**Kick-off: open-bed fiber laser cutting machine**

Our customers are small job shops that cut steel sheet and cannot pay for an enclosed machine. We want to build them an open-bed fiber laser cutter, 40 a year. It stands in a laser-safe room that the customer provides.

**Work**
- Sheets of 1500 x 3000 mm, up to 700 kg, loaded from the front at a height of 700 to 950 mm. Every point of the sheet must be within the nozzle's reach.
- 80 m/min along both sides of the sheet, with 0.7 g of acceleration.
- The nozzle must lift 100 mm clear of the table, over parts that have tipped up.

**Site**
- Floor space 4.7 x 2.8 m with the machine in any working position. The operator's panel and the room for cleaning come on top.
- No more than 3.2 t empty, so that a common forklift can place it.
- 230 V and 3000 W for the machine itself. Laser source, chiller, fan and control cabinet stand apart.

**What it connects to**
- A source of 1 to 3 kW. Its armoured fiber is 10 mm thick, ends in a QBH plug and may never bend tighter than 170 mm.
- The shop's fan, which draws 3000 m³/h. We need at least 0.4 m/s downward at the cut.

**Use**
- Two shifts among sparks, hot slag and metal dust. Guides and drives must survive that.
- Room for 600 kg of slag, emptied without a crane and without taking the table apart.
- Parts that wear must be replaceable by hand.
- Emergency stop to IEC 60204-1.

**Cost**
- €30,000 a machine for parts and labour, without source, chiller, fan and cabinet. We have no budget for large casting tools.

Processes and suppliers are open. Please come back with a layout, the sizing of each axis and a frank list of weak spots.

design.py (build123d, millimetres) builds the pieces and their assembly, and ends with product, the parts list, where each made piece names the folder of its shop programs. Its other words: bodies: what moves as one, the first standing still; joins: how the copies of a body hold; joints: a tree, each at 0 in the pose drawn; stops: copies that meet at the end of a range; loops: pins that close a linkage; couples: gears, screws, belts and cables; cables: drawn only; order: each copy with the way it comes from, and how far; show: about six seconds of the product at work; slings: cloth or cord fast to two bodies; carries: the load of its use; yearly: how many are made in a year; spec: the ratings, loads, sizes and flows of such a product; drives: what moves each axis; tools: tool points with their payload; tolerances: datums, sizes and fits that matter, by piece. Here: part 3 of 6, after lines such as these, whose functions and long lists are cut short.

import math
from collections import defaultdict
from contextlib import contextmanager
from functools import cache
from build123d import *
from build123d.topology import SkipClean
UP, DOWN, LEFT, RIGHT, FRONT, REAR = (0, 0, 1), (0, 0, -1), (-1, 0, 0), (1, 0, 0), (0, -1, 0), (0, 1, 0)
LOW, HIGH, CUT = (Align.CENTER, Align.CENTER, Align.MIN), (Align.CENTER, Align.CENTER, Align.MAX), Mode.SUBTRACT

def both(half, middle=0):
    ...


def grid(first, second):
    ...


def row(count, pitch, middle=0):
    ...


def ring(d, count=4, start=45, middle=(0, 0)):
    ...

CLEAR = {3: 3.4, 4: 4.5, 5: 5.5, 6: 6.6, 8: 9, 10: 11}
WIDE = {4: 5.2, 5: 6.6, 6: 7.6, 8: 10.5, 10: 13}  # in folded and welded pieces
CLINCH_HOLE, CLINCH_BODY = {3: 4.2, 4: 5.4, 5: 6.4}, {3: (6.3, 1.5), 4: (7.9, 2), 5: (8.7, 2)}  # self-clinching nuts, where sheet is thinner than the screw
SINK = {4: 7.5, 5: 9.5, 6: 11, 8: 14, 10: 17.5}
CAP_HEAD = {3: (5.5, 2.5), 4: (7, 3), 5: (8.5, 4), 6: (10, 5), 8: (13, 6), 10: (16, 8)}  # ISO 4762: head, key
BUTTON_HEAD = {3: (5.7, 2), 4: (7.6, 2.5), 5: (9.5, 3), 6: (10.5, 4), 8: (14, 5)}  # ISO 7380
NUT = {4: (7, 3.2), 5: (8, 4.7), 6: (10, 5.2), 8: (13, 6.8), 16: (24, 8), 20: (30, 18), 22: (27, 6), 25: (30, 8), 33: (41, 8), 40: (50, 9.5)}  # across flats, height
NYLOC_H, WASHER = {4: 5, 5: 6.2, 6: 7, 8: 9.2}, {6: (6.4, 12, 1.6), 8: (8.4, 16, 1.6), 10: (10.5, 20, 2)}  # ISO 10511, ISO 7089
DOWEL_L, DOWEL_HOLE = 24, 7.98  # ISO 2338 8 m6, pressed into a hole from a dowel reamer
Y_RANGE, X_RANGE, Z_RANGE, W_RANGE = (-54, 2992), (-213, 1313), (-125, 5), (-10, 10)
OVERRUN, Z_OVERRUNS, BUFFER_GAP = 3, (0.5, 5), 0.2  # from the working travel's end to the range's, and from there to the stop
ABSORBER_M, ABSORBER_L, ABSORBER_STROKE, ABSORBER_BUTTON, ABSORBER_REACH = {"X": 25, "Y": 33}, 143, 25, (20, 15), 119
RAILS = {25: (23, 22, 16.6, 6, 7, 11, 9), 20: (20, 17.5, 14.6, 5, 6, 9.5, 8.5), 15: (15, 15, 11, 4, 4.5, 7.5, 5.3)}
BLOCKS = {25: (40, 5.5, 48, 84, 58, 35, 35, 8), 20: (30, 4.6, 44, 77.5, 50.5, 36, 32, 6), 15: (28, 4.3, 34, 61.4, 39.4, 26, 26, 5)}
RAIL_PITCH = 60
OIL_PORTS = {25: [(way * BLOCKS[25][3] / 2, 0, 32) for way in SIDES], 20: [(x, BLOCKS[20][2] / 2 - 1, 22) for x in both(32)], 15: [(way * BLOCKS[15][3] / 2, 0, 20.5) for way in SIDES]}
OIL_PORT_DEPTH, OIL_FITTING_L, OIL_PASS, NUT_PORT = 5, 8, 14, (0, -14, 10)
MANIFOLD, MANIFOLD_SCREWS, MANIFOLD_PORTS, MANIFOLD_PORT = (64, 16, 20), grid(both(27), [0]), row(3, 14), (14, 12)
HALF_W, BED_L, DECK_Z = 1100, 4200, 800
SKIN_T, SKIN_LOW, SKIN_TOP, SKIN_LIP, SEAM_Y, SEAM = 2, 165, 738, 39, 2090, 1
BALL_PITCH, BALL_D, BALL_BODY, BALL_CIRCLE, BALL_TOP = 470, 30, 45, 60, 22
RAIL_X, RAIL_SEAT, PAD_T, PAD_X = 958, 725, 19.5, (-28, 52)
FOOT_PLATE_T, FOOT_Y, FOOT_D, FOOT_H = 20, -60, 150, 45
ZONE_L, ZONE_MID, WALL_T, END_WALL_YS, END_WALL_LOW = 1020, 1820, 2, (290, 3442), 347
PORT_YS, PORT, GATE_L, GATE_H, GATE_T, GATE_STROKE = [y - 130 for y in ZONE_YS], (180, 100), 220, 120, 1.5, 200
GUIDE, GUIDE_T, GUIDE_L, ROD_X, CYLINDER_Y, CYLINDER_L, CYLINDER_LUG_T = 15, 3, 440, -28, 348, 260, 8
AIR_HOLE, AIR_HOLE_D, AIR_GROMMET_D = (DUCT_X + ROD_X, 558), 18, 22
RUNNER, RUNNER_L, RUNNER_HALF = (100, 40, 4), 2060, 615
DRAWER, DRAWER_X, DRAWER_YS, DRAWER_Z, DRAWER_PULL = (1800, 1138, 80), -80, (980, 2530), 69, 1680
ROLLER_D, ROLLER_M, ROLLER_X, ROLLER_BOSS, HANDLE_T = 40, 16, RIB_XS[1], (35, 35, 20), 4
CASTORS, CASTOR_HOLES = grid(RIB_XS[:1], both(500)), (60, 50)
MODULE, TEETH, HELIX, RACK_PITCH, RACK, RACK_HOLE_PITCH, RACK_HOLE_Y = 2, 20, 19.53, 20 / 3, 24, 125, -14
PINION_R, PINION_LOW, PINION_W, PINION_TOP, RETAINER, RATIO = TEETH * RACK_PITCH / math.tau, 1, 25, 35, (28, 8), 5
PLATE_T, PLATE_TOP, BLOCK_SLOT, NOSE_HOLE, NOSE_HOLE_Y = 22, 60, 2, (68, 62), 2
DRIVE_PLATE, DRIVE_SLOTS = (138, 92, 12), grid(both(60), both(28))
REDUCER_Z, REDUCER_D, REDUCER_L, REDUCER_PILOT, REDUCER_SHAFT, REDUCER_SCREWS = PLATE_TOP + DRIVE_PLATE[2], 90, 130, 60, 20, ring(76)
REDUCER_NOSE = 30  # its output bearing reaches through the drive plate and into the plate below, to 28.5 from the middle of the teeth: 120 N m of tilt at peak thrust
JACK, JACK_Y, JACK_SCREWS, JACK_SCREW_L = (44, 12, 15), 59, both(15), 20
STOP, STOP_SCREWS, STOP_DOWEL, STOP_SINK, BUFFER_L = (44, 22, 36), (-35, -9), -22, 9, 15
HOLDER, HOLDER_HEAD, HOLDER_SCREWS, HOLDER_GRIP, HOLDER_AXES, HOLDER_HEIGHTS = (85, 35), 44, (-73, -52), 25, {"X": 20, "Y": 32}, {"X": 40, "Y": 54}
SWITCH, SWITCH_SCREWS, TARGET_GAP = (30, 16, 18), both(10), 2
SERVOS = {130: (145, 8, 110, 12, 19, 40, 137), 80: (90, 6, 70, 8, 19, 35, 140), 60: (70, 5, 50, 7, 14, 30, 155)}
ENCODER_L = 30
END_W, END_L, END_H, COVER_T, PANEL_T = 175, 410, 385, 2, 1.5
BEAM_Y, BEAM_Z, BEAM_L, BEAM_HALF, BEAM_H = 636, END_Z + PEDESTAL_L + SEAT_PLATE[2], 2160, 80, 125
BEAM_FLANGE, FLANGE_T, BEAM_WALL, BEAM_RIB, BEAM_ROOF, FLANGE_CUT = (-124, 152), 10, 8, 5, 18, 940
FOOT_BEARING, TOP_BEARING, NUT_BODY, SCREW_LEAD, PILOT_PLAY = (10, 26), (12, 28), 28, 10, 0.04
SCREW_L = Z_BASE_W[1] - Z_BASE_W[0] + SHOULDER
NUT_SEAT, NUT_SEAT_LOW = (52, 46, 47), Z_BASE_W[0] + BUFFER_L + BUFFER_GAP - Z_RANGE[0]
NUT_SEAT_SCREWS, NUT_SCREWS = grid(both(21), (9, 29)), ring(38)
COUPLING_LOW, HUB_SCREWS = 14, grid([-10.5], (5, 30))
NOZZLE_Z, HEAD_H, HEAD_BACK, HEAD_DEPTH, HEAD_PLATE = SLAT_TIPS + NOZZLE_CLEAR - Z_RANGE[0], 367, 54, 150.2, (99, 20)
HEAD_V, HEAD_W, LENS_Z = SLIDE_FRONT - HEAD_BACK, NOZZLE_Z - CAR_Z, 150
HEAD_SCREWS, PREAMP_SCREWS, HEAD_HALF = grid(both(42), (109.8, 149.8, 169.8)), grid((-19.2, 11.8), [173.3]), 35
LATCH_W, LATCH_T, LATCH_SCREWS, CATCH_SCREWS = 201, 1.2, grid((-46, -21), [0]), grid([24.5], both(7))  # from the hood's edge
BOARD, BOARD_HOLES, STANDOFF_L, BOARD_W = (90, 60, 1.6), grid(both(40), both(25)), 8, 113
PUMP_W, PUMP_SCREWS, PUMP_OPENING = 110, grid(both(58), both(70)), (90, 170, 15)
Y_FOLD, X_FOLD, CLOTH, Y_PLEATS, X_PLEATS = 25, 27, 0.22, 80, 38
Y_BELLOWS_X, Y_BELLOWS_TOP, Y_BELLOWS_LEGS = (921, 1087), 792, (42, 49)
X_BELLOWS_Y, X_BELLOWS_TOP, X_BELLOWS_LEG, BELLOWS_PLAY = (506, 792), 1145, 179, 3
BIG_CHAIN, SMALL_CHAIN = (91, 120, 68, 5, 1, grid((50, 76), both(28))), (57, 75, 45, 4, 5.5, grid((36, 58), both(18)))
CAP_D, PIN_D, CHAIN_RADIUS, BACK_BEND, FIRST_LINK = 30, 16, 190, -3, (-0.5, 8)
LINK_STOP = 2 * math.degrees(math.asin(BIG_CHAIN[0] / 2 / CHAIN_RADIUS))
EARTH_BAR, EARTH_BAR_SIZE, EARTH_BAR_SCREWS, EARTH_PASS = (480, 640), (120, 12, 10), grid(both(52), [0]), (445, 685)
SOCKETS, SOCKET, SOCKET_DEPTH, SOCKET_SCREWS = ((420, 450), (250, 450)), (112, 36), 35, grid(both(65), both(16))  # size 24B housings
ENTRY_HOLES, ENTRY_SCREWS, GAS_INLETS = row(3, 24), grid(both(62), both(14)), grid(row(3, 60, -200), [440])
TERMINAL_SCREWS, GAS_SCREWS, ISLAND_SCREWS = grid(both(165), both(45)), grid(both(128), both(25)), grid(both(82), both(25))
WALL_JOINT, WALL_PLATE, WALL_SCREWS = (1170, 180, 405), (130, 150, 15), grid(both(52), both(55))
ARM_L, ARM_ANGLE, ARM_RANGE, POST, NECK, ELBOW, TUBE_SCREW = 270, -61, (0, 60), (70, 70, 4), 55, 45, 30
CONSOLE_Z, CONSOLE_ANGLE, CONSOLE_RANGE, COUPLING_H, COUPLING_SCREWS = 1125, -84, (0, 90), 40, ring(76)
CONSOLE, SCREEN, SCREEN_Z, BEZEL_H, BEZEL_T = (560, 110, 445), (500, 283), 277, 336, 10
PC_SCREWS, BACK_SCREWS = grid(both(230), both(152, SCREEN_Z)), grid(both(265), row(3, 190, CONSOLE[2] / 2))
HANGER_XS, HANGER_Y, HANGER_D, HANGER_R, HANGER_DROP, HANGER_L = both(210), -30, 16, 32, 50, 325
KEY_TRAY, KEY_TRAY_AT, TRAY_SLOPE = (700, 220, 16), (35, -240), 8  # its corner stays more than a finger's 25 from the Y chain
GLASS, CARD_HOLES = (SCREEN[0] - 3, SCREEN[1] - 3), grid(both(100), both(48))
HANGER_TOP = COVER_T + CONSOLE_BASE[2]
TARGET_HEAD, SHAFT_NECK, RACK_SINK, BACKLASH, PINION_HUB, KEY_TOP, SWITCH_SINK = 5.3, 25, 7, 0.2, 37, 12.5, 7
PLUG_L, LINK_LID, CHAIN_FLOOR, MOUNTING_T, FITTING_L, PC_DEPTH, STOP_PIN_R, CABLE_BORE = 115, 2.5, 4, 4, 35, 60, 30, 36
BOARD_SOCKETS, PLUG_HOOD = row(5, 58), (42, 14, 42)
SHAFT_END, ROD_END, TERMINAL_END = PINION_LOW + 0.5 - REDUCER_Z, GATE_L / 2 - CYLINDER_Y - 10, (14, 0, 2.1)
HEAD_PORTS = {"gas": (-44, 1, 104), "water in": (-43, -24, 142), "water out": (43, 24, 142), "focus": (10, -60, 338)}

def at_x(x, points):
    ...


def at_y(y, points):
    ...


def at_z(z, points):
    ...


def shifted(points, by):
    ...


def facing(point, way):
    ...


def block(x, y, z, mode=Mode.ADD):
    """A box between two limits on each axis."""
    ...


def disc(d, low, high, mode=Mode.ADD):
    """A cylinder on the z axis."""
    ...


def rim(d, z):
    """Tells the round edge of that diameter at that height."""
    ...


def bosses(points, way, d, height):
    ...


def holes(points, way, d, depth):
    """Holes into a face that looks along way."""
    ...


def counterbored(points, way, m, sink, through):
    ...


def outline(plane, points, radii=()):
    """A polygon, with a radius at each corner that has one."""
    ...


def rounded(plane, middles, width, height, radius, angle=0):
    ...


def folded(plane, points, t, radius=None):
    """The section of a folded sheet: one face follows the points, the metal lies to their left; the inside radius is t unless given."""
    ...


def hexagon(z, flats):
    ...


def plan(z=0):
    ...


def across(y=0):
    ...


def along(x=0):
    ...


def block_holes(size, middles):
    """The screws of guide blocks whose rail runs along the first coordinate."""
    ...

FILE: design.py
def make_console_back():
    with BuildPart() as back:
        extrude(rounded(across(), [(0, CONSOLE[2] / 2)], CONSOLE[0], CONSOLE[2], 3), PANEL_T, dir=REAR)
        extrude(rounded(across(), grid(row(12, 20), (70, 380)), 50, 5, 2.5, 90), PANEL_T, dir=REAR, mode=CUT)  # vents
        holes(at_y(0, BACK_SCREWS), FRONT, WIDE[4], PANEL_T)
    return back.part


def make_tray_hanger():
    with BuildPart() as hanger:
        with BuildLine() as path:
            FilletPolyline((0, 0, HANGER_TOP), (0, 0, -HANGER_DROP), (0, -HANGER_L, -HANGER_DROP - HANGER_L * math.tan(math.radians(TRAY_SLOPE))), radius=HANGER_R)
        with BuildSketch(plan(HANGER_TOP)):
            Circle(HANGER_D / 2)
        sweep(path=path.line)
    return hanger.part


def make_keyboard_tray():
    x, y, lip = KEY_TRAY[0] / 2, KEY_TRAY[1] / 2, KEY_TRAY[2]
    with BuildPart() as tray:
        extrude(folded(along(), [(-y, lip), (-y, 0), (y, 0), (y, lip)], COVER_T), x, both=True)
        fillet(tray.edges().filter_by(Axis.Y).group_by(Axis.Z)[-1], 10)
    return tray.part


# ---------------------------------------------------------------- bought: fasteners


def make_cap_screw(m, length):
    head, key = CAP_HEAD[m]
    with BuildPart() as screw:
        disc(m, -length, 0)
        disc(head, 0, m)
        extrude(hexagon(m, key), -0.55 * m, mode=CUT)
    return screw.part


def make_button_screw(m, length):
    (head, key), h = BUTTON_HEAD[m], 0.55 * m
    with BuildPart() as screw:
        revolve(outline(across(), [(0, -length), (m / 2, -length), (m / 2, 0), (head / 2, 0), (0.45 * head, 0.45 * h), (0.65 * key, h), (0, h)]), Axis.Z)
        extrude(hexagon(h, key), -0.6 * h, mode=CUT)
    return screw.part


def make_jack_screw():
    with BuildPart() as screw:
        disc(6, -JACK_SCREW_L, 0)
        chamfer(screw.edges().filter_by(rim(6, -JACK_SCREW_L)), 0.6)
        extrude(hexagon(0, 3), -4, mode=CUT)
    return screw.part


def make_target_bolt():
    with BuildPart() as bolt:
        disc(8, -45, 0)
        extrude(hexagon(0, NUT[8][0]), TARGET_HEAD)
    return bolt.part


def make_nut(m):
    with BuildPart() as nut:
        extrude(hexagon(0, NUT[m][0]), NUT[m][1])
        Hole(m / 2)
    return nut.part


def make_nyloc_nut(m):
    with BuildPart() as nut:
        add(make_nut(m))
        disc(0.9 * NUT[m][0], NUT[m][1], NYLOC_H[m])
        Hole(m / 2)
    return nut.part


def make_clinch_nut(m):
    with BuildPart() as nut:
        disc(CLINCH_BODY[m][0], 0, CLINCH_BODY[m][1])
        disc(CLINCH_HOLE[m], -0.9, 0)
        Hole(m / 2)
    return nut.part


def make_washer(bore, outside, t):
    with BuildPart() as washer:
        disc(outside, 0, t)
        Hole(bore / 2)
    return washer.part


def make_dowel():
    with BuildPart() as dowel:
        disc(8, 0, DOWEL_L)
        chamfer(dowel.edges().filter_by(GeomType.CIRCLE), 0.8)
    return dowel.part


def make_standoff():
    with BuildPart() as standoff:
        extrude(hexagon(0, 5.5), STANDOFF_L)
        disc(3, -5, 0)
        disc(3, 2, STANDOFF_L, CUT)
    return standoff.part


# ---------------------------------------------------------------- bought: guides and drives


def rail_section(size, play=0):
    width, h, waist = RAILS[size][:3]
    w, n = width / 2 + play, waist / 2 + play
    right = [(w, 0), (w, 0.45 * h), (n, 0.58 * h), (n, 0.68 * h), (w, 0.8 * h), (w, 0.95 * h + play), (w - 0.05 * h, h + play)]
    return outline(along(), right + [(-y, z) for y, z in right[::-1]])


def make_rail(size, length, count):
    _, height, _, _, hole, head, sink = RAILS[size]
    with BuildPart() as rail:
        extrude(rail_section(size), length / 2, both=True)
        with Locations(*[(x, 0, height) for x in row(count, RAIL_PITCH)]):
            CounterBoreHole(hole / 2, head / 2, sink, height)
    return rail.part


def oil_ports(size):
    """Each port of a guide block, and the way that it looks."""
    return zip(OIL_PORTS[size], (REAR, REAR) if size == 20 else (LEFT, RIGHT))


def make_guide_block(size):
    top, gap, width, length, steel, _, _, depth = BLOCKS[size]
    with BuildPart() as guide:
        block(both(steel / 2), both(width / 2), (gap, top))
        block(both(length / 2), both(width / 2 - 1), (gap, top - 2.5))  # end caps and seals
        extrude(rail_section(size, 0.05), length / 2, both=True, mode=CUT)
        holes(at_z(top, block_holes(size, [(0, 0)])), UP, RAILS[size][3], depth)
        for port, way in oil_ports(size):
            holes([port], way, 4, OIL_PORT_DEPTH)
    return guide.part


def make_rack(length, count):
    """Helical rack with ends that follow its teeth; the pitch line is y = 0, and a gap lies at x = 0 on the seat."""
    lean, flank = math.tan(math.radians(HELIX)), math.tan(math.radians(20)) / math.cos(math.radians(HELIX))
    gaps = row(2 * round(length / RACK_PITCH / 2) + 1, RACK_PITCH)
    gap = [(way * (RACK_PITCH / 4 + y * flank), y) for way, y in ((-1, MODULE), (-1, -1.25 * MODULE), (1, -1.25 * MODULE), (1, MODULE))]
    teeth = [(x + dx, y) for x in gaps for dx, y in gap][2:-2]
    with SkipClean(), BuildPart() as rack:
        extrude(outline(plan(), [*teeth, (teeth[-1][0], MODULE - RACK), (teeth[0][0], MODULE - RACK)]), RACK * math.hypot(1, lean), dir=(lean, 0, 1))
        with Locations(*[(x, RACK_HOLE_Y, RACK) for x in row(count, RACK_HOLE_PITCH)]):
            CounterBoreHole(7 / 2, SINK[6] / 2, RACK_SINK, RACK)
    return rack.part


@cache
def helical_teeth():
    pressure = math.atan(math.tan(math.radians(20)) / math.cos(math.radians(HELIX)))
    base, twist = PINION_R * math.cos(pressure), math.tan(math.radians(HELIX)) / PINION_R

    def point(tooth, way, r):
        roll = math.acos(min(base / r, 1))
        half = (RACK_PITCH / 2 - BACKLASH) / 2 / PINION_R + math.tan(pressure) - pressure - math.tan(roll) + roll
        angle = tooth * math.tau / TEETH + way * half + PINION_LOW * twist
        return (r * math.sin(angle), -r * math.cos(angle))

    root, tip = PINION_R - 1.25 * MODULE, PINION_R + MODULE
    with BuildSketch(plan(PINION_LOW)) as gear:
        with BuildLine():
            for k in range(TEETH):
                ThreePointArc(*(point(k, -1, r) for r in (base, PINION_R, tip)))
                Line(point(k, -1, tip), point(k, 1, tip))
                ThreePointArc(*(point(k, 1, r) for r in (tip, PINION_R, base)))
                Polyline(point(k, 1, base), point(k, 1, root), point(k + 1, -1, root), point(k + 1, -1, base))
        make_face()
    return Solid.extrude_linear_with_rotation(gear.sketch.face(), (0, 0, PINION_LOW), (0, 0, PINION_W), math.degrees(PINION_W * twist))


@cache
def make_pinion():
    with SkipClean(), BuildPart() as pinion:
        add(helical_teeth())
        disc(PINION_HUB, PINION_LOW + PINION_W, PINION_TOP)
        Hole(REDUCER_SHAFT / 2)
        block((0, KEY_TOP + 0.3), both(3), (0, 50), CUT)  # DIN 6885 keyway
    return pinion.part


@cache
def make_oiling_gear():
    with SkipClean(), BuildPart() as gear:
        add(helical_teeth())
        Hole(12.1 / 2)
    return gear.part


def make_oiling_axle():
    under = PLATE_TOP - PLATE_T
    with BuildPart() as axle:
        disc(18, -2, PINION_LOW - 0.2)
        disc(12, 0, under)
        extrude(hexagon(PINION_LOW + PINION_W + 0.2, 17), under - PINION_LOW - PINION_W - 0.2)
        disc(8, under, PLATE_TOP - 4)
    return axle.part


def make_oil_fitting():
    with BuildPart() as fitting:
        disc(4, 1.5 - OIL_PORT_DEPTH, 0)
        extrude(hexagon(0, 7), OIL_FITTING_L)
        Hole(2 / 2)
    return fitting.part


def make_oil_manifold():
    """Of its six ports one is the inlet; those that aren't needed are plugged."""
    reach, z = MANIFOLD_PORT
    with BuildPart() as manifold:
        Box(*MANIFOLD, align=LOW)
        bosses(at_y(-reach, grid(MANIFOLD_PORTS, [z])), REAR, 8, 2 * reach)
        holes(at_z(0, MANIFOLD_SCREWS), DOWN, CLEAR[4], MANIFOLD[2])
    return manifold.part


def make_reducer(flange):
    circle, m, pilot = SERVOS[flange][:3]
    with BuildPart() as case:
        disc(REDUCER_PILOT - PILOT_PLAY, -REDUCER_NOSE, 0)
        disc(REDUCER_D, 0, REDUCER_L - 30)
        disc(pilot + 8, REDUCER_L - 30, REDUCER_L)
        for angle in both(45):
            extrude(rounded(plan(REDUCER_L), [(0, 0)], circle + 20, 20, 10, angle), -20)
        for d, low, high in ((SHAFT_NECK + 0.1, -REDUCER_NOSE, 75), (70.4, 25, 60), (40.2, 75, 120), (30, 120, REDUCER_L), (pilot, REDUCER_L - 4, REDUCER_L)):
            disc(d, low, high, CUT)
        holes(at_z(0, REDUCER_SCREWS), DOWN, 6, 13)
        holes(at_z(REDUCER_L, ring(circle)), UP, m, 16)
    return case.part


def make_reducer_output():
    with BuildPart() as output:
        disc(REDUCER_SHAFT, SHAFT_END, 0)
        disc(SHAFT_NECK, PINION_TOP - REDUCER_Z, 30)
        block((0, KEY_TOP), both(3), (4 - REDUCER_Z, 32 - REDUCER_Z))
        holes([(0, 0, SHAFT_END)], DOWN, 6, 16)  # DIN 332 centre thread
        disc(70, 25.1, 59.9)
        disc(14.5, 44, 60, CUT)
    return output.part


def make_reducer_input():
    with BuildPart() as hub:
        disc(14, 45, 80)
        disc(40, 75.1, 119.9)
        disc(SERVOS[130][4], 88, 120, CUT)
        block((0, 12.3), both(3), (88, 120), CUT)
    return hub.part


def servo_sockets(flange):
    """Where the power and the encoder cable plug in, both from -y."""
    length = SERVOS[flange][6]
    return (0, -flange / 2, length - ENCODER_L + 11), (0, -flange / 4, length + 7)


def make_servo(flange):
    circle, m, pilot, t, shaft, _, length = SERVOS[flange]
    stack, corner = length - ENCODER_L, flange - circle * math.sqrt(0.5) + CAP_HEAD[m][0] + 3
    with BuildPart() as servo:
        extrude(rounded(plan(), [(0, 0)], flange, flange, 6), stack)
        extrude(rounded(plan(t), grid(both(flange / 2), both(flange / 2)), corner, corner, m), stack, mode=CUT)
        disc(pilot - PILOT_PLAY, -3, 0)
        disc(0.6 * flange, stack, length)
        for (_, y, z), half in zip(servo_sockets(flange), (11, 7)):
            block(both(half), (y, 0), both(half, z))
        holes(at_z(t, ring(circle)), UP, CLEAR[m], t)
        disc(shaft + 0.1, -3, stack, CUT)
        disc(0.55 * flange + 1, 15, stack - 15, CUT)
    return servo.part


def make_servo_rotor(flange):
    shaft, out, length = SERVOS[flange][4:]
    stack = length - ENCODER_L
    with BuildPart() as rotor:
        disc(shaft, -out, stack - 1)
        disc(0.55 * flange, 15.1, stack - 15.1)
        if flange > 60:
            block((0, 12), both(3), (2 - out, -11))
    return rotor.part


def make_ball_screw():
    with BuildPart() as screw:
        disc(16, -SCREW_L, 0)
        disc(10, -SCREW_L - 11, 46)
        disc(12, 0, 26)
        ends = screw.edges().filter_by(GeomType.CIRCLE).sort_by(Axis.Z)
        chamfer([ends[0], ends[-1]], 0.5)
    return screw.part


def make_ball_nut():
    with BuildPart() as nut:
        disc(48, 0, 10)
        block(both(24), both(20), (0, 10), Mode.INTERSECT)
        disc(NUT_BODY - PILOT_PLAY, -NUT_SEAT[2], 0)
        Hole(16.4 / 2)
        holes(at_z(10, NUT_SCREWS), UP, CLEAR[5], 10)
        holes([NUT_PORT], UP, 4, OIL_PORT_DEPTH)
    return nut.part


def make_ring(bore, outside, width):
    with BuildPart() as part:
        disc(outside, 0, width)
        Hole(bore / 2)
        chamfer(part.edges().filter_by(GeomType.CIRCLE), 0.3)
    return part.part


def make_coupling():
    with BuildPart() as coupling:
        disc(30, 0, 35)
        disc(10, 0, 18, CUT)
        disc(SERVOS[60][4], 18, 35, CUT)
        for x, z in HUB_SCREWS:
            block((-15, 0), both(0.5), both(5, z), CUT)
            holes([(x, 15, z)], REAR, 6, 10)
    return coupling.part


def make_z_buffer():
    with BuildPart() as buffer:
        disc(15, 0, BUFFER_L)
        disc(4, -8, 0)
    return buffer.part


def make_shock_absorber(m):
    """z = 0 is its button's face, with the rod out."""
    nose = -ABSORBER_BUTTON[1] - ABSORBER_STROKE
    with BuildPart() as absorber:
        disc(m, -ABSORBER_L, nose)
        disc(8.1, nose - 2 * ABSORBER_STROKE, nose, CUT)
    return absorber.part


def make_absorber_rod():
    d, length = ABSORBER_BUTTON
    with BuildPart() as rod:
        disc(d, -length, 0)
        disc(8, -length - 2 * ABSORBER_STROKE, 0)
    return rod.part


def make_limit_switch():
    with BuildPart() as switch:
        Box(*SWITCH, align=LOW)
        for d, depth in ((CLEAR[3], SWITCH[2]), (6.2, SWITCH_SINK)):
            holes(at_z(SWITCH[2], grid(SWITCH_SCREWS, [0])), UP, d, depth)
    return switch.part


# ---------------------------------------------------------------- bought: cutting head


def make_cutting_head():
    front, back, half = HEAD_BACK - HEAD_DEPTH, HEAD_BACK - HEAD_PLATE[1], HEAD_HALF
    with BuildPart() as head:
        revolve(outline(across(), [(0, 19), (21, 19), (21, 26), (20, 26), (24, 46), (24, 328), (27, 328), (27, 352), (15, 361), (15, HEAD_H), (0, HEAD_H)]), Axis.Z)
        extrude(outline(along(), [(-41, 46), (back, 46), (back, 238), (27, 248), (27, 277), (-27, 277), (-27, 248), (-37, 238), (-41, 105)]), half, both=True)
        extrude(outline(along(), [(-36, 107), (-84, 107), (-84, 212), (-36, 212)]), half, both=True)
        extrude(outline(along(), [(-34, 212), (-84, 212), (front, 260), (front, 332), (-34, 332)], [0, 0, 0, 6, 6]), 28, both=True)  # focus servo
        extrude(rounded(across(HEAD_BACK), [(0, 139.8)], HEAD_PLATE[0], 85, 6), HEAD_PLATE[1], dir=FRONT)
        block(both(30), (-48, -40), (78, 103))  # window drawer
        bosses(at_y(-48, grid(both(22), [90])), FRONT, 13, 12)
        block((-53, -half), (-12, 14), (70, 86))
        bosses([(*HEAD_PORTS["gas"][:2], 86)], UP, 15, HEAD_PORTS["gas"][2] - 86)
        for name in ("water in", "water out"):
            x, y, z = HEAD_PORTS[name]
            block((0, x), both(4, y), (z - 20, z - 12))
            bosses([(x, y, z - 20)], UP, 10, 20)
        bosses([(*HEAD_PORTS["focus"][:2], 332), (-10, HEAD_PORTS["focus"][1], 332)], UP, 13, 6)
        counterbored(at_y(back, HEAD_SCREWS), FRONT, 6, 8, HEAD_PLATE[1])
        holes(at_x(half, PREAMP_SCREWS), RIGHT, 3, 6)
        disc(16, 19, HEAD_H, CUT)  # the beam's way
        block(both(22), both(22), both(10 + W_RANGE[1] + BUFFER_GAP, LENS_Z), CUT)
    return head.part


def make_lens_carrier():
    with BuildPart() as carrier:
        Box(43.9, 43.9, 20)
        Hole(30 / 2)
    return carrier.part


def make_nozzle():
    with BuildPart() as nozzle:
        revolve(outline(across(), [(0.75, 0), (2.5, 0), (14, 9), (14, 12), (5, 12)]), Axis.Z)
    return nozzle.part


def make_fiber_plug():
    with BuildPart() as plug:
        revolve(outline(across(), [(0, -30), (8, -30), (8, 0), (16, 0), (16, 65), (10, 72), (7, PLUG_L), (0, PLUG_L)]), Axis.Z)  # QBH
    return plug.part


def make_preamplifier():
    with BuildPart() as amplifier:
        extrude(rounded(along(), [(-3.7, 195)], 42, 56, 3), 20)
        holes(at_x(20, PREAMP_SCREWS), RIGHT, CLEAR[3], 20)
        holes(at_x(20, PREAMP_SCREWS), RIGHT, 6.2, 9)
    return amplifier.part

# ---------------------------------------------------------------- bought: bellows and drag chains


def make_bellows(width, legs, fold, length, pleats, toes):
    """Pleated cloth over three sides along x, with a stiff frame at each end; the toes of its stiffeners (from, to, top, bottom) carry and guide it."""
    step = (length - 4) / pleats / 2
    cloth = CLOTH * math.hypot(step, fold) / step

    def section(x, outer, inner):
        a, b = width / 2 - outer, width / 2 - inner
        return outline(along(x), [(-a, -legs[0]), (-a, -outer), (a, -outer), (a, -legs[1]), (b, -legs[1]), (b, -inner), (-b, -inner), (-b, -legs[0])])

    with BuildPart() as bellows:
        loft([section(2 + k * step, k % 2 * (fold - cloth), k % 2 * (fold - cloth) + cloth) for k in range(2 * pleats + 1)], ruled=True, clean=False)
        extrude(section(0, 0, fold) + section(length - 2, 0, fold), 2, dir=RIGHT, clean=False)
        with BuildSketch(along()) as stiffener:
            add(Plane.YZ.to_local_coords(section(0, CLOTH / 2, fold)))
            for near, far, top, bottom in toes:
                with Locations(((near + far) / 2, (top + bottom) / 2)):
                    Rectangle(far - near, top - bottom)
        extrude(Sketch([Pos(1.75 + 2 * k * step, 0, 0) * stiffener.sketch.face() for k in range(4, pleats, 6)]), 0.5, dir=RIGHT, clean=False)
    return bellows.part


def make_y_bellows(start, end):
    """Rides on the rail pad and on the skin's lip, between the track guard and the rail."""
    half, rail = (Y_BELLOWS_X[1] - Y_BELLOWS_X[0]) / 2, RAIL_X - sum(Y_BELLOWS_X) / 2
    pad, lip = RAIL_SEAT - Y_BELLOWS_TOP, SKIN_TOP - Y_BELLOWS_TOP
    toes = [(1 - half, rail - RAILS[25][0] / 2 - 1, -30, pad + 6), (1 - half, rail + PAD_X[0] + 7, -30, pad), (half - 9, half - 1, -30, lip)]
    return make_bellows(2 * half, Y_BELLOWS_LEGS, Y_FOLD, end - start, Y_PLEATS, toes)


def make_x_bellows(start, end):
    """Rides on the beam's flanges, ahead of its front rail and behind its rear wall."""
    half, wall = (X_BELLOWS_Y[1] - X_BELLOWS_Y[0]) / 2, BEAM_Y + BEAM_HALF - sum(X_BELLOWS_Y) / 2
    flange = BEAM_Z + FLANGE_T - X_BELLOWS_TOP
    toes = [(7 - half, X_FOLD - 1 - half, flange + 35, flange), (wall + 1, half - 5, flange + 35, flange)]
    return make_bellows(2 * half, (X_BELLOWS_LEG, X_BELLOWS_LEG), X_FOLD, end - start, X_PLEATS, toes)


def link_gap(size):
    """Half the gap between two links on the inside of the bend."""
    return size[2] / 2 * math.tan(math.radians(LINK_STOP / 2)) + 0.3


def chain_walls(size, start, end, fork, tongue):
    """The side walls of a chain piece: outer plates round the pivot at its start, inner plates round the one at its end."""
    _, width, height, wall = size[:4]
    r, inner = height / 2, width / 2 - wall - 0.3
    a, b = start + fork * (r + 1), end - tongue * (r + 1)
    with BuildPart() as walls:
        block((start, end), (width / 2 - wall, width / 2), both(r))
        block((a, b), (inner, width / 2), both(r))
        if fork:
            block((start, start + link_gap(size)), (width / 2 - wall, width / 2), (0, r), CUT)
            bosses([(start, width / 2, 0)], FRONT, height, wall)
            holes([(start, width / 2, 0)], REAR, PIN_D + 0.3 * (size is SMALL_CHAIN), wall)
            if size is BIG_CHAIN:
                holes([(start, width / 2, 0)], REAR, CAP_D + 0.4, 2)
        if tongue:
            holes([(end, width / 2, 0)], REAR, height + 1, wall)
            block((end - link_gap(size), end), (width / 2 - wall, width / 2), (0, r), CUT)
            bosses([(end, inner, 0)], FRONT, height - 2 * LINK_LID - 0.6, wall)
        block((a, end), (inner - wall, inner), both(r - LINK_LID - 0.3))
        if tongue and size is BIG_CHAIN:
            holes([(end, inner, 0)], REAR, PIN_D + 0.3, wall)
        elif tongue:
            bosses([(end, inner, 0)], REAR, PIN_D, wall)
        mirror(about=Plane.XZ)
    return walls.part


def make_chain_link(size):
    """A closed link from pivot to pivot along x; it bends toward +z."""
    pitch, width, height, wall = size[:4]
    r, inner = height / 2, width / 2 - wall - 0.3
    gap, shell = link_gap(size), r - LINK_LID - 0.3
    with BuildPart() as link:
        add(chain_walls(size, 0, pitch, True, True))
        block((0, pitch - 2), both(inner), (-r, LINK_LID - r))
        block((gap, pitch - gap), both(inner), (r - LINK_LID, r))
        with BuildSketch(across()):  # closes the joint as it opens
            with Locations((pitch, 0)):
                Circle(shell)
                Circle(shell - 2, mode=CUT)
            with Locations((pitch + r / 4, -r)):
                Rectangle(0.7 * r, r, mode=Mode.INTERSECT)
        extrude(amount=inner - wall, both=True)
    return link.part


def make_chain_end(size, way, side):
    """The fixed (way -1) or moving (way 1) end bracket, with its foot on the outer (side -1) or inner (side 1) face."""
    _, width, height, _, foot, screws = size
    length = way * (screws[-1][0] + 14)
    with BuildPart() as end:
        add(chain_walls(size, min(0, length), max(0, length), way > 0, way < 0))
        block((way * (height / 2 + 3), length), both(width / 2), (side * (height / 2 - CHAIN_FLOOR), side * (height / 2 + foot)))
        holes([(way * x, y, height) for x, y in screws], UP, WIDE[5], 2 * height)
        for y in row(width // 15, 11):  # the comb that the cables are tied to
            block((length, length + way * 12), both(3, y), (side * (height / 2 - CHAIN_FLOOR), side * (height / 2 - 1)))
    return end.part


def make_chain_pin():
    with BuildPart() as pin:
        disc(CAP_D, -2, 0.5)
        disc(PIN_D, -2 * BIG_CHAIN[3], 0)
    return pin.part


# ---------------------------------------------------------------- bought: fittings


def make_levelling_foot():
    r = FOOT_D / 2
    with BuildPart() as foot:
        revolve(outline(across(), [(0, 0), (r, 0), (r, FOOT_H - 8), (22, FOOT_H), (10, FOOT_H), (10, 150), (0, 150)], [0, 3, 8]), Axis.Z)
        extrude(hexagon(150, 14), 12)
    return foot.part


def make_ball_transfer():
    r = BALL_BODY / 2
    with BuildPart() as unit:
        revolve(outline(across(), [(0, -20), (r, -20), (r, 0), (36, 0), (36, 3), (r, 3), (21, 10), (14, 15), (0, 15)]), Axis.Z)
        with Locations((0, 0, BALL_TOP - BALL_D / 2)):
            Sphere(BALL_D / 2)
        holes(at_z(3, ring(BALL_CIRCLE, 3, 90)), UP, CLEAR[5], 3)
    return unit.part


def make_drawer_roller():
    with BuildPart() as roller:
        disc(ROLLER_M, -ROLLER_BOSS[2], 0)
        disc(28, 0, 11)
        disc(ROLLER_D, 11, RUNNER_HALF - RUNNER[2] - DRAWER[1] / 2 - 1)
    return roller.part


FIXED_CASTOR_D = 50  # wheel diameter
FIXED_CASTOR_W = 30  # tread width
FIXED_CASTOR_H = 69  # height from the floor to the plate's top
FIXED_CASTOR_L = 80  # plate length, along the way it rolls
FIXED_CASTOR_B = 70  # plate width
FIXED_CASTOR_T = 3  # thickness of plate and legs
FIXED_CASTOR_HX = CASTOR_HOLES[0]  # hole spacing along the length
FIXED_CASTOR_HY = CASTOR_HOLES[1]  # hole spacing across, to the slots' middles
FIXED_CASTOR_HOLE = 6.4  # width of the bolt holes
FIXED_CASTOR_SLOT = 7  # how far a bolt can shift in its slot, 0 for a round hole
FIXED_CASTOR_TURN = 45  # the slots' angle from the plate's length
FIXED_CASTOR_HUB = 34  # room between the legs, the hub's length
FIXED_CASTOR_AXLE = 8  # axle diameter
FIXED_CASTOR_RIM = 37  # inside diameter of the tread ring
FIXED_CASTOR_ROUND = 0.22  # rounding of the tread's edges, as a share of its width


def make_fixed_castor_bracket():
    z = FIXED_CASTOR_D / 2 - FIXED_CASTOR_H
    with BuildPart() as bracket:
        with Locations((0, 0, -FIXED_CASTOR_T / 2)):
            Box(FIXED_CASTOR_L, FIXED_CASTOR_B, FIXED_CASTOR_T)
        fillet(bracket.edges().filter_by(Axis.Z), FIXED_CASTOR_L * 0.08)
        with BuildSketch():
            for s, t in [(-1, -1), (-1, 1), (1, -1), (1, 1)]:
                with Locations((s * FIXED_CASTOR_HX / 2, t * FIXED_CASTOR_HY / 2)):
                    RectangleRounded(FIXED_CASTOR_HOLE + FIXED_CASTOR_SLOT, FIXED_CASTOR_HOLE, FIXED_CASTOR_HOLE * 0.499, rotation=s * t * FIXED_CASTOR_TURN)
        extrude(amount=-FIXED_CASTOR_T, mode=Mode.SUBTRACT)
        for s in (-1, 1):  # the legs taper from the plate to the axle
            with BuildSketch(Plane.XZ.offset(s * (FIXED_CASTOR_HUB + FIXED_CASTOR_T) / 2)):
                with Locations((0, -FIXED_CASTOR_T / 2)):
                    Rectangle(FIXED_CASTOR_L * 0.56, FIXED_CASTOR_T)
                with Locations((0, z)):
                    Circle(FIXED_CASTOR_AXLE * 1.3)
                make_hull()
            extrude(amount=FIXED_CASTOR_T / 2, both=True)
            with BuildSketch(Plane.XZ.offset(s * (FIXED_CASTOR_HUB / 2 + FIXED_CASTOR_T + FIXED_CASTOR_AXLE * 0.3))):  # bolt head and nut
                with Locations((0, z)):
                    RegularPolygon(FIXED_CASTOR_AXLE * 0.8, 6, major_radius=False)
            extrude(amount=FIXED_CASTOR_AXLE * 0.3, both=True)
        with Locations(Location((0, 0, z), (90, 0, 0))):
            Cylinder(FIXED_CASTOR_AXLE / 2, FIXED_CASTOR_HUB + 2 * FIXED_CASTOR_T)
    return bracket.part


def make_fixed_castor_wheel():
    with BuildPart() as wheel:
        with Locations(Location((0, 0, FIXED_CASTOR_D / 2 - FIXED_CASTOR_H), (90, 0, 0))):
            Cylinder(FIXED_CASTOR_D / 2, FIXED_CASTOR_W)
            fillet(wheel.edges().filter_by(GeomType.CIRCLE), FIXED_CASTOR_W * FIXED_CASTOR_ROUND)
            Cylinder(FIXED_CASTOR_RIM / 2, FIXED_CASTOR_W, mode=Mode.SUBTRACT)
            Cylinder(FIXED_CASTOR_RIM / 2, FIXED_CASTOR_W * 0.4)  # the wheel's web, set in from the tread
            Cylinder(FIXED_CASTOR_AXLE * 1.15, FIXED_CASTOR_HUB - 0.4)
            Cylinder(FIXED_CASTOR_AXLE / 2 + 0.1, FIXED_CASTOR_HUB, mode=Mode.SUBTRACT)
    return wheel.part


def make_gate_cylinder():
    with BuildPart() as cylinder:
        disc(16, -16, 0)
        disc(18, 0, CYLINDER_L)
        disc(22, 0, 22)
        disc(22, CYLINDER_L - 22, CYLINDER_L)
        disc(6.1, -16, 25, CUT)
        disc(16, 25, 35.2 + GATE_STROKE, CUT)
    return cylinder.part


def make_gate_rod():
    with BuildPart() as rod:
        disc(6, ROD_END, 30)
        disc(15.9, 25.1, 35.1)
    return rod.part


def make_hood_latch():
    """x = 0 is the hood's edge."""
    with BuildPart() as latch:
        extrude(outline(across(), [(-52, 0), (-4, 0), (-4, 15), (-50, 15), (-57, 17), (-57, 15.5), (-52, 14)], [0, 0, 6]), 8.5, both=True)
        extrude(rounded(plan(4.5), [(0, 0)], 36, 25, 5), 3)
        extrude(rounded(plan(4.5), [(5.5, 0)], 19, 19, 2), 3, mode=CUT)
        holes(at_z(15, LATCH_SCREWS), UP, 4.3, 15)
        holes(at_z(17, LATCH_SCREWS), UP, 9, 17 - LATCH_T)
    return latch.part


def make_latch_catch():
    with BuildPart() as catch:
        extrude(rounded(plan(), [(22.5, 0)], 15, 25, 2), LATCH_T)
        extrude(outline(across(), [(15 - LATCH_T, 0), (15, 0), (15, 10), (18, 11), (18, 12.4), (15 - LATCH_T, 11)]), 6.25, both=True)
        holes(at_z(LATCH_T, CATCH_SCREWS), UP, 4.3, LATCH_T)
    return catch.part


def mounting_plate(screws, t=MOUNTING_T, m=5):
    x, y = screws[-1]
    extrude(rounded(plan(), [(0, 0)], 2 * x + 14, 2 * y + 14, 4), t)
    holes(at_z(t, screws), UP, WIDE[m], t)


def make_oil_pump():
    with BuildPart() as pump:
        mounting_plate(PUMP_SCREWS)
        block(both(48), (5, 85), (0, 95))
        extrude(rounded(across(5), [(0, 50)], 90, 84, 15), 95, dir=FRONT)  # the tank
        bosses([(0, -25, 90)], UP, 30, 34)  # its filler neck and cap
        bosses([(0, -42, 124)], REAR, 38, 52)
        block(both(46), both(40), (0, MOUNTING_T), CUT)
    return pump.part


def make_terminal_board():
    with BuildPart() as board:
        mounting_plate(TERMINAL_SCREWS)
        block(both(157.5), both(64), (0, 35))
        for y in both(54):
            block(both(157.5), both(10, y), (35, 60))
        extrude(rounded(plan(35), grid(BOARD_SOCKETS, [0]), *PLUG_HOOD[:2], 4), PLUG_HOOD[2])  # D-sub plugs, whose cables leave at the side
    return board.part


def make_gas_valves():
    with BuildPart() as valves:
        mounting_plate(GAS_SCREWS)
        block(both(118), (-35, 10), (0, 55))
        bosses(at_y(10, grid(row(3, 55, -35), [30])), REAR, 36, 55)  # air, oxygen, nitrogen
        block((62, 116), (10, 95), (3, 55))  # proportional valve
    return valves.part


def make_gate_valves():
    with BuildPart() as island:
        mounting_plate(ISLAND_SCREWS)
        block(both(72), both(32), (0, 28))
        extrude(rounded(plan(28), grid(row(6, 22), [12]), 19, 95, 2), 28)
        bosses([(50, 32, 14)], REAR, 26, 55)  # the regulator
    return island.part


def make_rear_socket():
    with BuildPart() as socket:
        mounting_plate(SOCKET_SCREWS, m=4)
        extrude(rounded(plan(-SOCKET_DEPTH), [(0, 0)], *SOCKET, 4), SOCKET_DEPTH + 28)
        extrude(rounded(plan(12), [(0, 0)], SOCKET[0] - 6, SOCKET[1] - 6, 2), 16, mode=CUT)
    return socket.part


def make_entry_frame():
    with BuildPart() as frame:
        mounting_plate(ENTRY_SCREWS, m=4)
        extrude(rounded(plan(), [(0, 0)], 108, 40, 4), 20)
        holes(at_z(20, grid(ENTRY_HOLES, [0])), UP, 14, 6)
    return frame.part


def make_grommet(width, height, radius):
    """Grommet strip round an opening in the sheet under z = 0."""
    with BuildPart() as grommet:
        for z in (0, -COVER_T - 1.5):
            extrude(rounded(plan(z), [(0, 0)], width + 6, height + 6, radius + 3), 1.5)
        extrude(rounded(plan(), [(0, 0)], width, height, radius), -COVER_T)
        extrude(rounded(plan(), [(0, 0)], width - 4, height - 4, radius - 2), 5, both=True, mode=CUT)
    return grommet.part


def make_tube_grommet():
    """Pushed through the wall until its lip springs out behind."""
    r, half, bore = AIR_GROMMET_D / 2, WALL_T / 2, AIR_HOLE_D / 2
    with BuildPart() as grommet:
        revolve(outline(across(), [(bore, half + 1.5), (r + 3, half + 1.5), (r + 3, half), (r, half), (r, -half), (r + 0.6, -half), (r - 0.5, -half - 1.5), (bore, -half - 1.5)]), Axis.Z)
    return grommet.part


def make_cable_gland():
    with BuildPart() as gland:
        revolve(outline(across(), [(0, -14), (20, -14), (20, 0), (25, 0), (25, 46), (0, 46)], [0, 0, 0, 0, 8]), Axis.Z)
        extrude(hexagon(0, 53), 11)
        extrude(hexagon(12, 53), 17)
        Hole(26 / 2)
    return gland.part


def make_earth_bar():
    with BuildPart() as bar:
        Box(*EARTH_BAR_SIZE, align=LOW)
        bosses(at_z(EARTH_BAR_SIZE[2], grid(row(6, 14), [0])), UP, 7, 4)
        holes(at_z(0, EARTH_BAR_SCREWS), DOWN, CLEAR[5], EARTH_BAR_SIZE[2])
    return bar.part


RING_TERMINAL_BARE_HOLE = 4.3  # hole in the palm
RING_TERMINAL_BARE_B = 8  # palm width
RING_TERMINAL_BARE_T = 1.6  # palm thickness
RING_TERMINAL_BARE_L = 18  # length overall
RING_TERMINAL_BARE_TUBE = 4.2  # tube diameter
RING_TERMINAL_BARE_INNER = 2.6  # tube bore
RING_TERMINAL_BARE_BARREL = 7  # tube length for the crimp


def make_ring_terminal_bare_lug():
    end = RING_TERMINAL_BARE_L - RING_TERMINAL_BARE_B / 2
    with BuildPart() as lug:
        with BuildSketch():
            Circle(RING_TERMINAL_BARE_B / 2)
            with Locations((RING_TERMINAL_BARE_B / 4, 0)):
                Rectangle(RING_TERMINAL_BARE_B / 2 + 0.2, RING_TERMINAL_BARE_B)
            Circle(RING_TERMINAL_BARE_HOLE / 2, mode=Mode.SUBTRACT)
        extrude(amount=RING_TERMINAL_BARE_T)
        with BuildSketch(Plane.YZ.offset(RING_TERMINAL_BARE_B / 2)):  # the flat palm opens into the tube
            with Locations((0, RING_TERMINAL_BARE_T / 2)):
                RectangleRounded(RING_TERMINAL_BARE_B, RING_TERMINAL_BARE_T, 0.2 * RING_TERMINAL_BARE_T)
        with BuildSketch(Plane.YZ.offset(end - RING_TERMINAL_BARE_BARREL)):
            with Locations((0, RING_TERMINAL_BARE_TUBE / 2)):
                RectangleRounded(RING_TERMINAL_BARE_TUBE, RING_TERMINAL_BARE_TUBE, RING_TERMINAL_BARE_TUBE / 2 - 0.02)
        loft()
        with BuildSketch(Plane.YZ.offset(end - RING_TERMINAL_BARE_BARREL)):
            with Locations((0, RING_TERMINAL_BARE_TUBE / 2)):
                Circle(RING_TERMINAL_BARE_TUBE / 2)
        extrude(amount=RING_TERMINAL_BARE_BARREL)
        with BuildSketch(Plane.YZ.offset(end)):
            with Locations((0, RING_TERMINAL_BARE_TUBE / 2)):
                Circle(RING_TERMINAL_BARE_INNER / 2)
        extrude(amount=-RING_TERMINAL_BARE_BARREL, mode=Mode.SUBTRACT)
        with Locations((end - RING_TERMINAL_BARE_BARREL + 1.3, 0, RING_TERMINAL_BARE_TUBE)):
            Cylinder(0.8, RING_TERMINAL_BARE_TUBE, mode=Mode.SUBTRACT)  # to see that the wire is home
    return lug.part


def panel_fitting(head):
    """A fitting for a 22.3 hole, with the given half outline in front of the panel."""
    with BuildPart() as fitting:
        revolve(outline(across(), [(0, -FITTING_L), (11, -FITTING_L), (11, 0), *head, (0, head[-1][1])]), Axis.Z)
    return fitting.part


def make_push_button():
    return panel_fitting([(14.5, 0), (14.5, 8), (13, 10), (11, 10), (11, 12)])


def make_emergency_stop():
    return panel_fitting([(14.5, 0), (14.5, 11), (9, 11), (9, 20), (20, 20), (20, 30), (17, 36), (10, 39)])


def make_gas_inlet():
    return panel_fitting([(14.5, 0), (14.5, 8), (8, 8), (8, 26), (4, 26), (4, 10)])


def make_key_switch():
    with BuildPart() as switch:
        add(make_push_button())
        extrude(rounded(along(), [(0, 20)], 22, 22, 6), 2, both=True)
    return switch.part


def make_usb_port():
    with BuildPart() as port:
        add(panel_fitting([(13.5, 0), (12.5, 3)]))
        block(both(6.5), both(3), (-7, 3), CUT)
    return port.part


def make_panel_pc():
    with BuildPart() as pc:
        extrude(rounded(across(), [(0, 0)], CONSOLE[0], BEZEL_H, 6), BEZEL_T, dir=FRONT)
        chamfer(pc.edges().group_by(Axis.Y)[0], 3)
        block(both(SCREEN[0] / 2), (-BEZEL_T, 3 - BEZEL_T), both(SCREEN[1] / 2), CUT)
        extrude(rounded(across(), [(0, 0)], SCREEN[0] - 22, SCREEN[1] - 5, 4), PC_DEPTH, dir=REAR)
        holes(at_y(0, shifted(PC_SCREWS, (0, -SCREEN_Z))), REAR, 4, 7)
        holes(at_y(PC_DEPTH, CARD_HOLES), REAR, 3, 7)
    return pc.part


def make_screen():
    with BuildPart() as screen:
        block(both(GLASS[0] / 2), (-BEZEL_T, 2 - BEZEL_T), both(GLASS[1] / 2))
    return screen.part


def make_screen_tape():
    with BuildPart() as tape:
        for inset, mode in ((0, Mode.ADD), (10, CUT)):
            block(both(GLASS[0] / 2 - inset), (2 - BEZEL_T, 3 - BEZEL_T), both(GLASS[1] / 2 - inset), mode)
    return tape.part


def make_motion_card():
    with BuildPart() as card:
        block(both(106.5), both(56), (0, BOARD[2]))
        block(both(45), (44, 56), (-STANDOFF_L, 0))  # riser
        block(both(35), (-56, -42), (0, 16))  # 62-pin socket
        extrude(rounded(plan(), [(-45, 0), (10, 5)], 28, 28, 1), 4)
        holes(at_z(0, CARD_HOLES), DOWN, 3.2, BOARD[2])
    return card.part


def make_keyboard():
    with BuildPart() as keyboard:
        extrude(outline(along(), [(-80, 0), (80, 0), (80, 26), (-80, 14)], [2, 2, 3, 3]), 215, both=True)
        top = Plane(origin=(0, 0, 19), x_dir=RIGHT, z_dir=(0, -12, 160))
        with Locations(top):
            with GridLocations(19, 22, 21, 6):
                Box(16, 18, 5, align=LOW)
    return keyboard.part


def make_mouse():
    with BuildPart() as mouse:
        extrude(rounded(plan(), [(0, 0)], 64, 108, 30), 36)
        fillet(mouse.edges().group_by(Axis.Z)[-1], 24)
    return mouse.part


def make_remote():
    with BuildPart() as remote:
        extrude(rounded(plan(), [(0, 0)], 75, 170, 16), 32)
        fillet(remote.edges().group_by(Axis.Z)[-1], 5)
        extrude(rounded(plan(30), [(0, 0)], 58, 148, 9), 2, mode=CUT)
    return remote.part


def make_remote_keypad():
    with BuildPart() as keypad:
        extrude(rounded(plan(30), [(0, 0)], 58, 148, 9), 2)
        with Locations((0, 0, 32)):
            with GridLocations(17, 19, 3, 7):
                Box(12, 12, 1, align=LOW)
    return keypad.part


def tube_spigot(plane):
    """Reaches into a support tube from that plane; its threads lie along the plane's y."""
    side = POST[0] - 2 * POST[2] - 0.2
    extrude(rounded(plane, [(0, 0)], side, side, 6), 2 * TUBE_SCREW - 5)
    holes([tuple(plane.from_local_coords((0, side / 2, TUBE_SCREW)))], tuple(plane.y_dir), 8, side)


def swivel_stop(z, limits, mode):
    """The pin of a swivel (ADD), or the curved slot that it runs in (CUT)."""
    with BuildSketch(plan(z)) as sketch:
        if mode is CUT:
            SlotArc(CenterArc((0, 0), STOP_PIN_R, limits[0], limits[1] - limits[0]), 6.1)
        else:
            with Locations((STOP_PIN_R, 0)):
                Circle(3)
    extrude(sketch.sketch, 6 if mode is CUT else 5, both=True, mode=mode)


def make_wall_joint():
    wall = HALF_W - WALL_JOINT[0]
    with BuildPart() as joint:
        disc(76, -65, 65)
        block((wall, 0), both(38), both(65))
        block((wall, 40), both(40), both(40), CUT)
        extrude(rounded(along(wall), [(0, 0)], *WALL_PLATE[:2], 8), WALL_PLATE[2])
        disc(44.1, -65, 60, CUT)
        swivel_stop(40, ARM_RANGE, CUT)
        holes(at_x(wall, WALL_SCREWS), LEFT, WIDE[8], WALL_PLATE[2])
    return joint.part


def make_wall_knuckle():
    with BuildPart() as knuckle:
        disc(76, -40, 39.9)
        disc(44, -65, 59)
        extrude(rounded(along(), [(0, 0)], *POST[:2], 8), NECK)
        tube_spigot(Plane(origin=(NECK, 0, 0), x_dir=DOWN, z_dir=RIGHT))
        swivel_stop(40, ARM_RANGE, Mode.ADD)
        disc(CABLE_BORE, -65, CABLE_BORE / 2, CUT)
        block((0, 2 * NECK), both(CABLE_BORE / 2 - 1), both(CABLE_BORE / 2), CUT)
    return knuckle.part


def make_arm_elbow():
    half = POST[0] / 2 + 3
    with BuildPart() as elbow:
        extrude(outline(across(), [(half, -half), (half, ELBOW), (-half, ELBOW), (-half, half), (-ELBOW, half), (-ELBOW, -half)], [62]), half, both=True)
        tube_spigot(plan(ELBOW))
        tube_spigot(Plane(origin=(-ELBOW, 0, 0), x_dir=UP, z_dir=LEFT))
        extrude(folded(across(), [(-110, -CABLE_BORE / 2), (CABLE_BORE / 2, -CABLE_BORE / 2), (CABLE_BORE / 2, 110)], CABLE_BORE, 10), CABLE_BORE / 2, both=True, mode=CUT)
    return elbow.part


def make_post_coupling():
    with BuildPart() as coupling:
        extrude(rounded(plan(), [(0, 0)], POST[0] + 6, POST[1] + 6, 10), COUPLING_H - 15)
        tube_spigot(Plane(origin=(0, 0, 0), x_dir=LEFT, z_dir=DOWN))
        Hole(CABLE_BORE / 2)
        disc(44.1, 5, COUPLING_H, CUT)
        disc(52, 4.9, 10.1, CUT)
        swivel_stop(COUPLING_H - 15, [a + CONSOLE_ANGLE - ARM_ANGLE for a in CONSOLE_RANGE], CUT)
    return coupling.part


def make_console_flange():
    with BuildPart() as flange:
        disc(96, -15, 0)
        disc(44, 5 - COUPLING_H, 0)
        disc(51, 5 - COUPLING_H, 10 - COUPLING_H)
        swivel_stop(-15, CONSOLE_RANGE, Mode.ADD)
        Hole(CABLE_BORE / 2)
        holes(at_z(0, COUPLING_SCREWS), UP, 6, 12)
    return flange.part


# ---------------------------------------------------------------- assembly, in its order

places, bodies, order = defaultdict(list), defaultdict(list), []
joins, joints, couples, loops, stops, slings, drives, chains, earths = [], [], [], [], [], [], [], {}, {}
benches, oiled = [order], defaultdict(list)


def turned(frame, way):
    return [round(v, 9) for v in (frame * Pos(*way)).position - frame.position]


def spot(frame, point=(0, 0, 0)):
    return [round(v, 4) for v in (frame * Pos(*point)).position]


def handed(side):
    """Turns a piece of the right side round for the left."""
    return Rot(0, 0, 90 - 90 * side)


def place(piece, body, at):
    places[piece].append(at)
    bodies[body].append(f"{piece}-{len(places[piece])}")
    return bodies[body][-1]


def put(names, way, travel=300):
    benches[-1].append({"put": names, "from": list(way), "travel": travel})
    return names


def fit(piece, body, ats, way=UP, travel=300):
    """Places one copy, or a list of them, as a step of the order."""
    names = put([place(piece, body, at) for at in (ats if isinstance(ats, list) else [ats])], way, travel)
    return names if isinstance(ats, list) else names[0]


def screws(kind, body, frames, points, way, washers=False, locked=False):
    """Screws that bear at the points, in one frame or in several that are turned alike. Button screws stretch too little to stay tight, so all take thread lock."""
    frames = frames if isinstance(frames, list) else [frames]
    ats, out = [frame * facing(p, way) for frame in frames for p in points], turned(frames[0], way)
    m, length = map(int, kind.rpartition("M")[2].split("x"))
    if washers:
        fit(f"Washer M{m}", body, ats, out, 10)
        ats = [at * Pos(0, 0, WASHER[m][2]) for at in ats]
    return fit(kind + ", thread lock" * (locked or kind.startswith("Button")), body, ats, out, length + 1)


def nuts(kind, body, frame, points, way, *further):
    """further: the rest of their way, where they sit behind a flange."""
    names = [place(kind, body, frame * facing(p, way)) for p in points]
    benches[-1].append({"put": names, "path": [turned(frame, move) for move in (10 * Vector(way), *further)]})
    return names


def join(how, one, *others):
    joins.extend([one, other, how] for other in others)
    return one


@contextmanager
def group(name, way=UP, travel=600, **how):
    """What is built on the bench, and then brought in as one."""
    benches.append([])
    yield
    steps = benches.pop()
    benches[-1] += [{"group": name, "steps": steps}, {"put": [f"@{name}"], **(how or {"from": list(way), "travel": travel})}]


def clinched(piece, body, frame, *rows, way=UP, travel=300):
    """Fits a sheet with its nuts pressed in; each row is their thread, their points, and the way that their face looks."""
    with group(f"{piece} {len(places[piece]) + 1}", way, travel):
        sheet = fit(piece, body, frame)
        for m, *where in rows:
            join("press", sheet, *nuts(f"Clinch nut M{m}", body, frame, *where))
    return sheet


def grommet(piece, body, at):
    """The strip is worked onto the edge by hand."""
    benches[-1].append({"put": [place(piece, body, at)], "in_place": "opened"})


def earth_screw(name, body, frame, point, face, toward):
    earths[name] = frame * Plane(origin=point, x_dir=toward, z_dir=face).location
    fit("Ring terminal", body, earths[name], turned(frame, face), 10)
    screws("Cap screw M4x8", body, earths[name], [(0, 0, RING_TERMINAL_BARE_T)], UP)


def joint(name, kind, on, moves, at, axis, **more):
    joints.append({"name": name, "type": kind, "on": on, "moves": moves, "at": list(at), "axis": list(axis), **more})


def guide(axis, size, fixed, moving, frame, count, blocks):
    """A rail with a screw in every hole; its blocks slide on from its end."""
    fit(f"{axis} rail", fixed, frame, turned(frame, UP), 60)
    screws({25: "Cap screw M6x25", 20: "Cap screw M5x20", 15: "Cap screw M4x16"}[size], fixed, frame, [(x, 0, RAILS[size][1] - RAILS[size][6]) for x in row(count, RAIL_PITCH)], UP)
    way = math.copysign(1, sum(blocks))
    for x in sorted(blocks, key=lambda x: way * x):
        fit(f"{axis} block", moving, frame * Pos(x, 0, 0), turned(frame, (way, 0, 0)), count * RAIL_PITCH / 2 - way * x + 60)
        port, out = list(oil_ports(size))[x == min(blocks)]  # the one toward the other block
        oiled[axis].append(frame * Pos(x, 0, 0) * facing(port, out))
        fit("Oil fitting", moving, oiled[axis][-1], turned(frame, out), 6)


def rack(axis, body, frame, count):
    name = fit(f"{axis} rack", body, frame, UP, 60)
    screws("Cap screw M6x30", body, frame, [(x, RACK_HOLE_Y, RACK - RACK_SINK) for x in row(count, RACK_HOLE_PITCH)], UP)
    return name, frame


def dowels(body, frame, points, way, *pieces, travel=40):
    """Pressed in from that side, with their middles at the points."""
    for pin in fit("Dowel", body, [frame * facing(p, way) * Pos(0, 0, -DOWEL_L / 2) for p in points], turned(frame, way), travel):
        join("press", pin, *pieces)


def stop_block(body, frame, plate):
    dowels(body, frame, [(STOP_DOWEL, 0, 0)], UP, plate)
    name = fit("Stop block", body, frame, turned(frame, UP), 60)
    screws("Cap screw M8x40", body, frame, at_z(STOP[2] - STOP_SINK, grid(STOP_SCREWS, [0])), UP)
    return name


def end_stop(axis, body, frame, wall=None):
    """A shock absorber in its holder; wall: a sheet, with its place, that the lock nut clamps. Gives the absorber's rod."""
    fit(f"{axis} absorber holder", body, frame, UP, 60)
    screws("Cap screw M10x40", body, frame, at_z(HOLDER_GRIP, grid(HOLDER_SCREWS, [0])), UP)
    if wall:
        fit(wall[0], body, wall[1])
    mouth, out = frame * facing((0, 0, HOLDER_AXES[axis]), RIGHT), turned(frame, RIGHT)
    pair = [place(piece, body, mouth * Pos(0, 0, ABSORBER_REACH)) for piece in (f"{axis} shock absorber", f"{axis} shock absorber rod")]
    benches[-1].append({"put": pair, "path": [turned(frame, (70, 0, 0)), [0, 0, 300]]})
    fit(f"{axis} absorber nut", body, mouth * Pos(0, 0, PANEL_T if wall else 0), out, ABSORBER_REACH + 1)
    return pair[1]


def oil_manifold(body, frame):
    fit("Oil manifold", body, frame, turned(frame, UP), 40)
    screws("Cap screw M4x30", body, frame, at_z(MANIFOLD[2], MANIFOLD_SCREWS), UP)
    return frame


def limit_switch(body, frame):
    fit("Limit switch", body, frame, turned(frame, UP), 40)
    screws("Cap screw M3x16", body, frame, at_z(SWITCH[2] - SWITCH_SINK, grid(SWITCH_SCREWS, [0])), UP)


def switch_target(body, x, y, seat, rack_seat):
    """A bolt whose head a limit switch senses, set to height and locked by its nut."""
    top = rack_seat + PLATE_TOP - PLATE_T - SWITCH[2] - TARGET_GAP
    fit("Nut M8", body, Pos(x, y, seat), UP, 10)
    fit("Target bolt", body, Pos(x, y, top - TARGET_HEAD), UP, 30)


def meshed(frame, rack_frame):
    """Turns a gear that stands at frame into the rack's teeth."""
    return frame * Rot(0, 0, -math.degrees((rack_frame.inverse() * frame).position.X / PINION_R))


def rolls_in_rack(name, axis, body, frame, gear, track):
    joint(name, "hinge", body, name, spot(frame), UP)
    ratio = -math.degrees(turned(frame, RIGHT)["XY".index(axis)] / PINION_R)
    couples.append({"follows": name, "drive": axis, "ratio": ratio, "between": [gear, track[0]], "unit": True})


def oiling_gear(name, axis, body, frame, track):
    gear = place(f"{axis} oiling gear", name, meshed(frame, track[1]))
    put([place(f"{axis} oiling axle", body, frame), gear], DOWN, 60)
    rolls_in_rack(name, axis, body, frame, gear, track)


def rack_drive(name, axis, body, frame, track):
    """Reducer and pinion on their plate: lowered clear of the rack, then pushed into mesh by a jack screw on the open side."""
    at, rolled, away = frame * Pos(0, 0, REDUCER_Z), meshed(frame, track[1]), turned(frame, (0, 2.2 * MODULE, 0))
    with group(f"{name} drive", path=[away, [0, 0, 30], [-away[0], 2 - away[1], 0], [0, 0, 600]]):
        output, sun = place(f"{axis} reducer output", f"{name} pinion", rolled * Pos(0, 0, REDUCER_Z)), place(f"{axis} reducer input", f"{name} rotor", at)
        put([place(f"{axis} reducer", body, at), output, sun], UP)
        fit("Drive plate", body, frame * Pos(0, 0, PLATE_TOP), DOWN, 100)
        screws("Cap screw M6x16", body, frame, at_z(PLATE_TOP + 6.5, REDUCER_SCREWS), DOWN)
        pinion = fit(f"{axis} pinion", f"{name} pinion", rolled, DOWN, 60)
        fit("Pinion retainer", f"{name} pinion", rolled * Pos(0, 0, PINION_LOW), DOWN, 10)
        screws("Cap screw M6x20", f"{name} pinion", rolled, [(0, 0, PINION_LOW - RETAINER[1])], DOWN, locked=True)
        nuts("Washer M8", body, at, at_z(0, DRIVE_SLOTS), UP)
    fit("Jack block", body, frame * Pos(0, JACK_Y, PLATE_TOP), turned(frame, REAR), 40)
    screws("Cap screw M6x25", body, frame, at_z(PLATE_TOP + JACK[2], grid(JACK_SCREWS, [JACK_Y])), UP)
    fit("Jack screw, thread lock", body, frame * facing((0, DRIVE_PLATE[1] / 2 + JACK_SCREW_L, PLATE_TOP + DRIVE_PLATE[2] / 2), REAR), turned(frame, REAR), JACK_SCREW_L + 1)
    screws("Cap screw M8x30", body, at, at_z(WASHER[8][2], DRIVE_SLOTS), UP)
    rolls_in_rack(f"{name} pinion", axis, body, frame, pinion, track)
    joint(f"{name} rotor", "hinge", body, f"{name} rotor", spot(at, (0, 0, REDUCER_L)), UP)
    couples.append({"follows": f"{name} rotor", "drive": f"{name} pinion", "ratio": RATIO, "between": [sun, output], "unit": True})
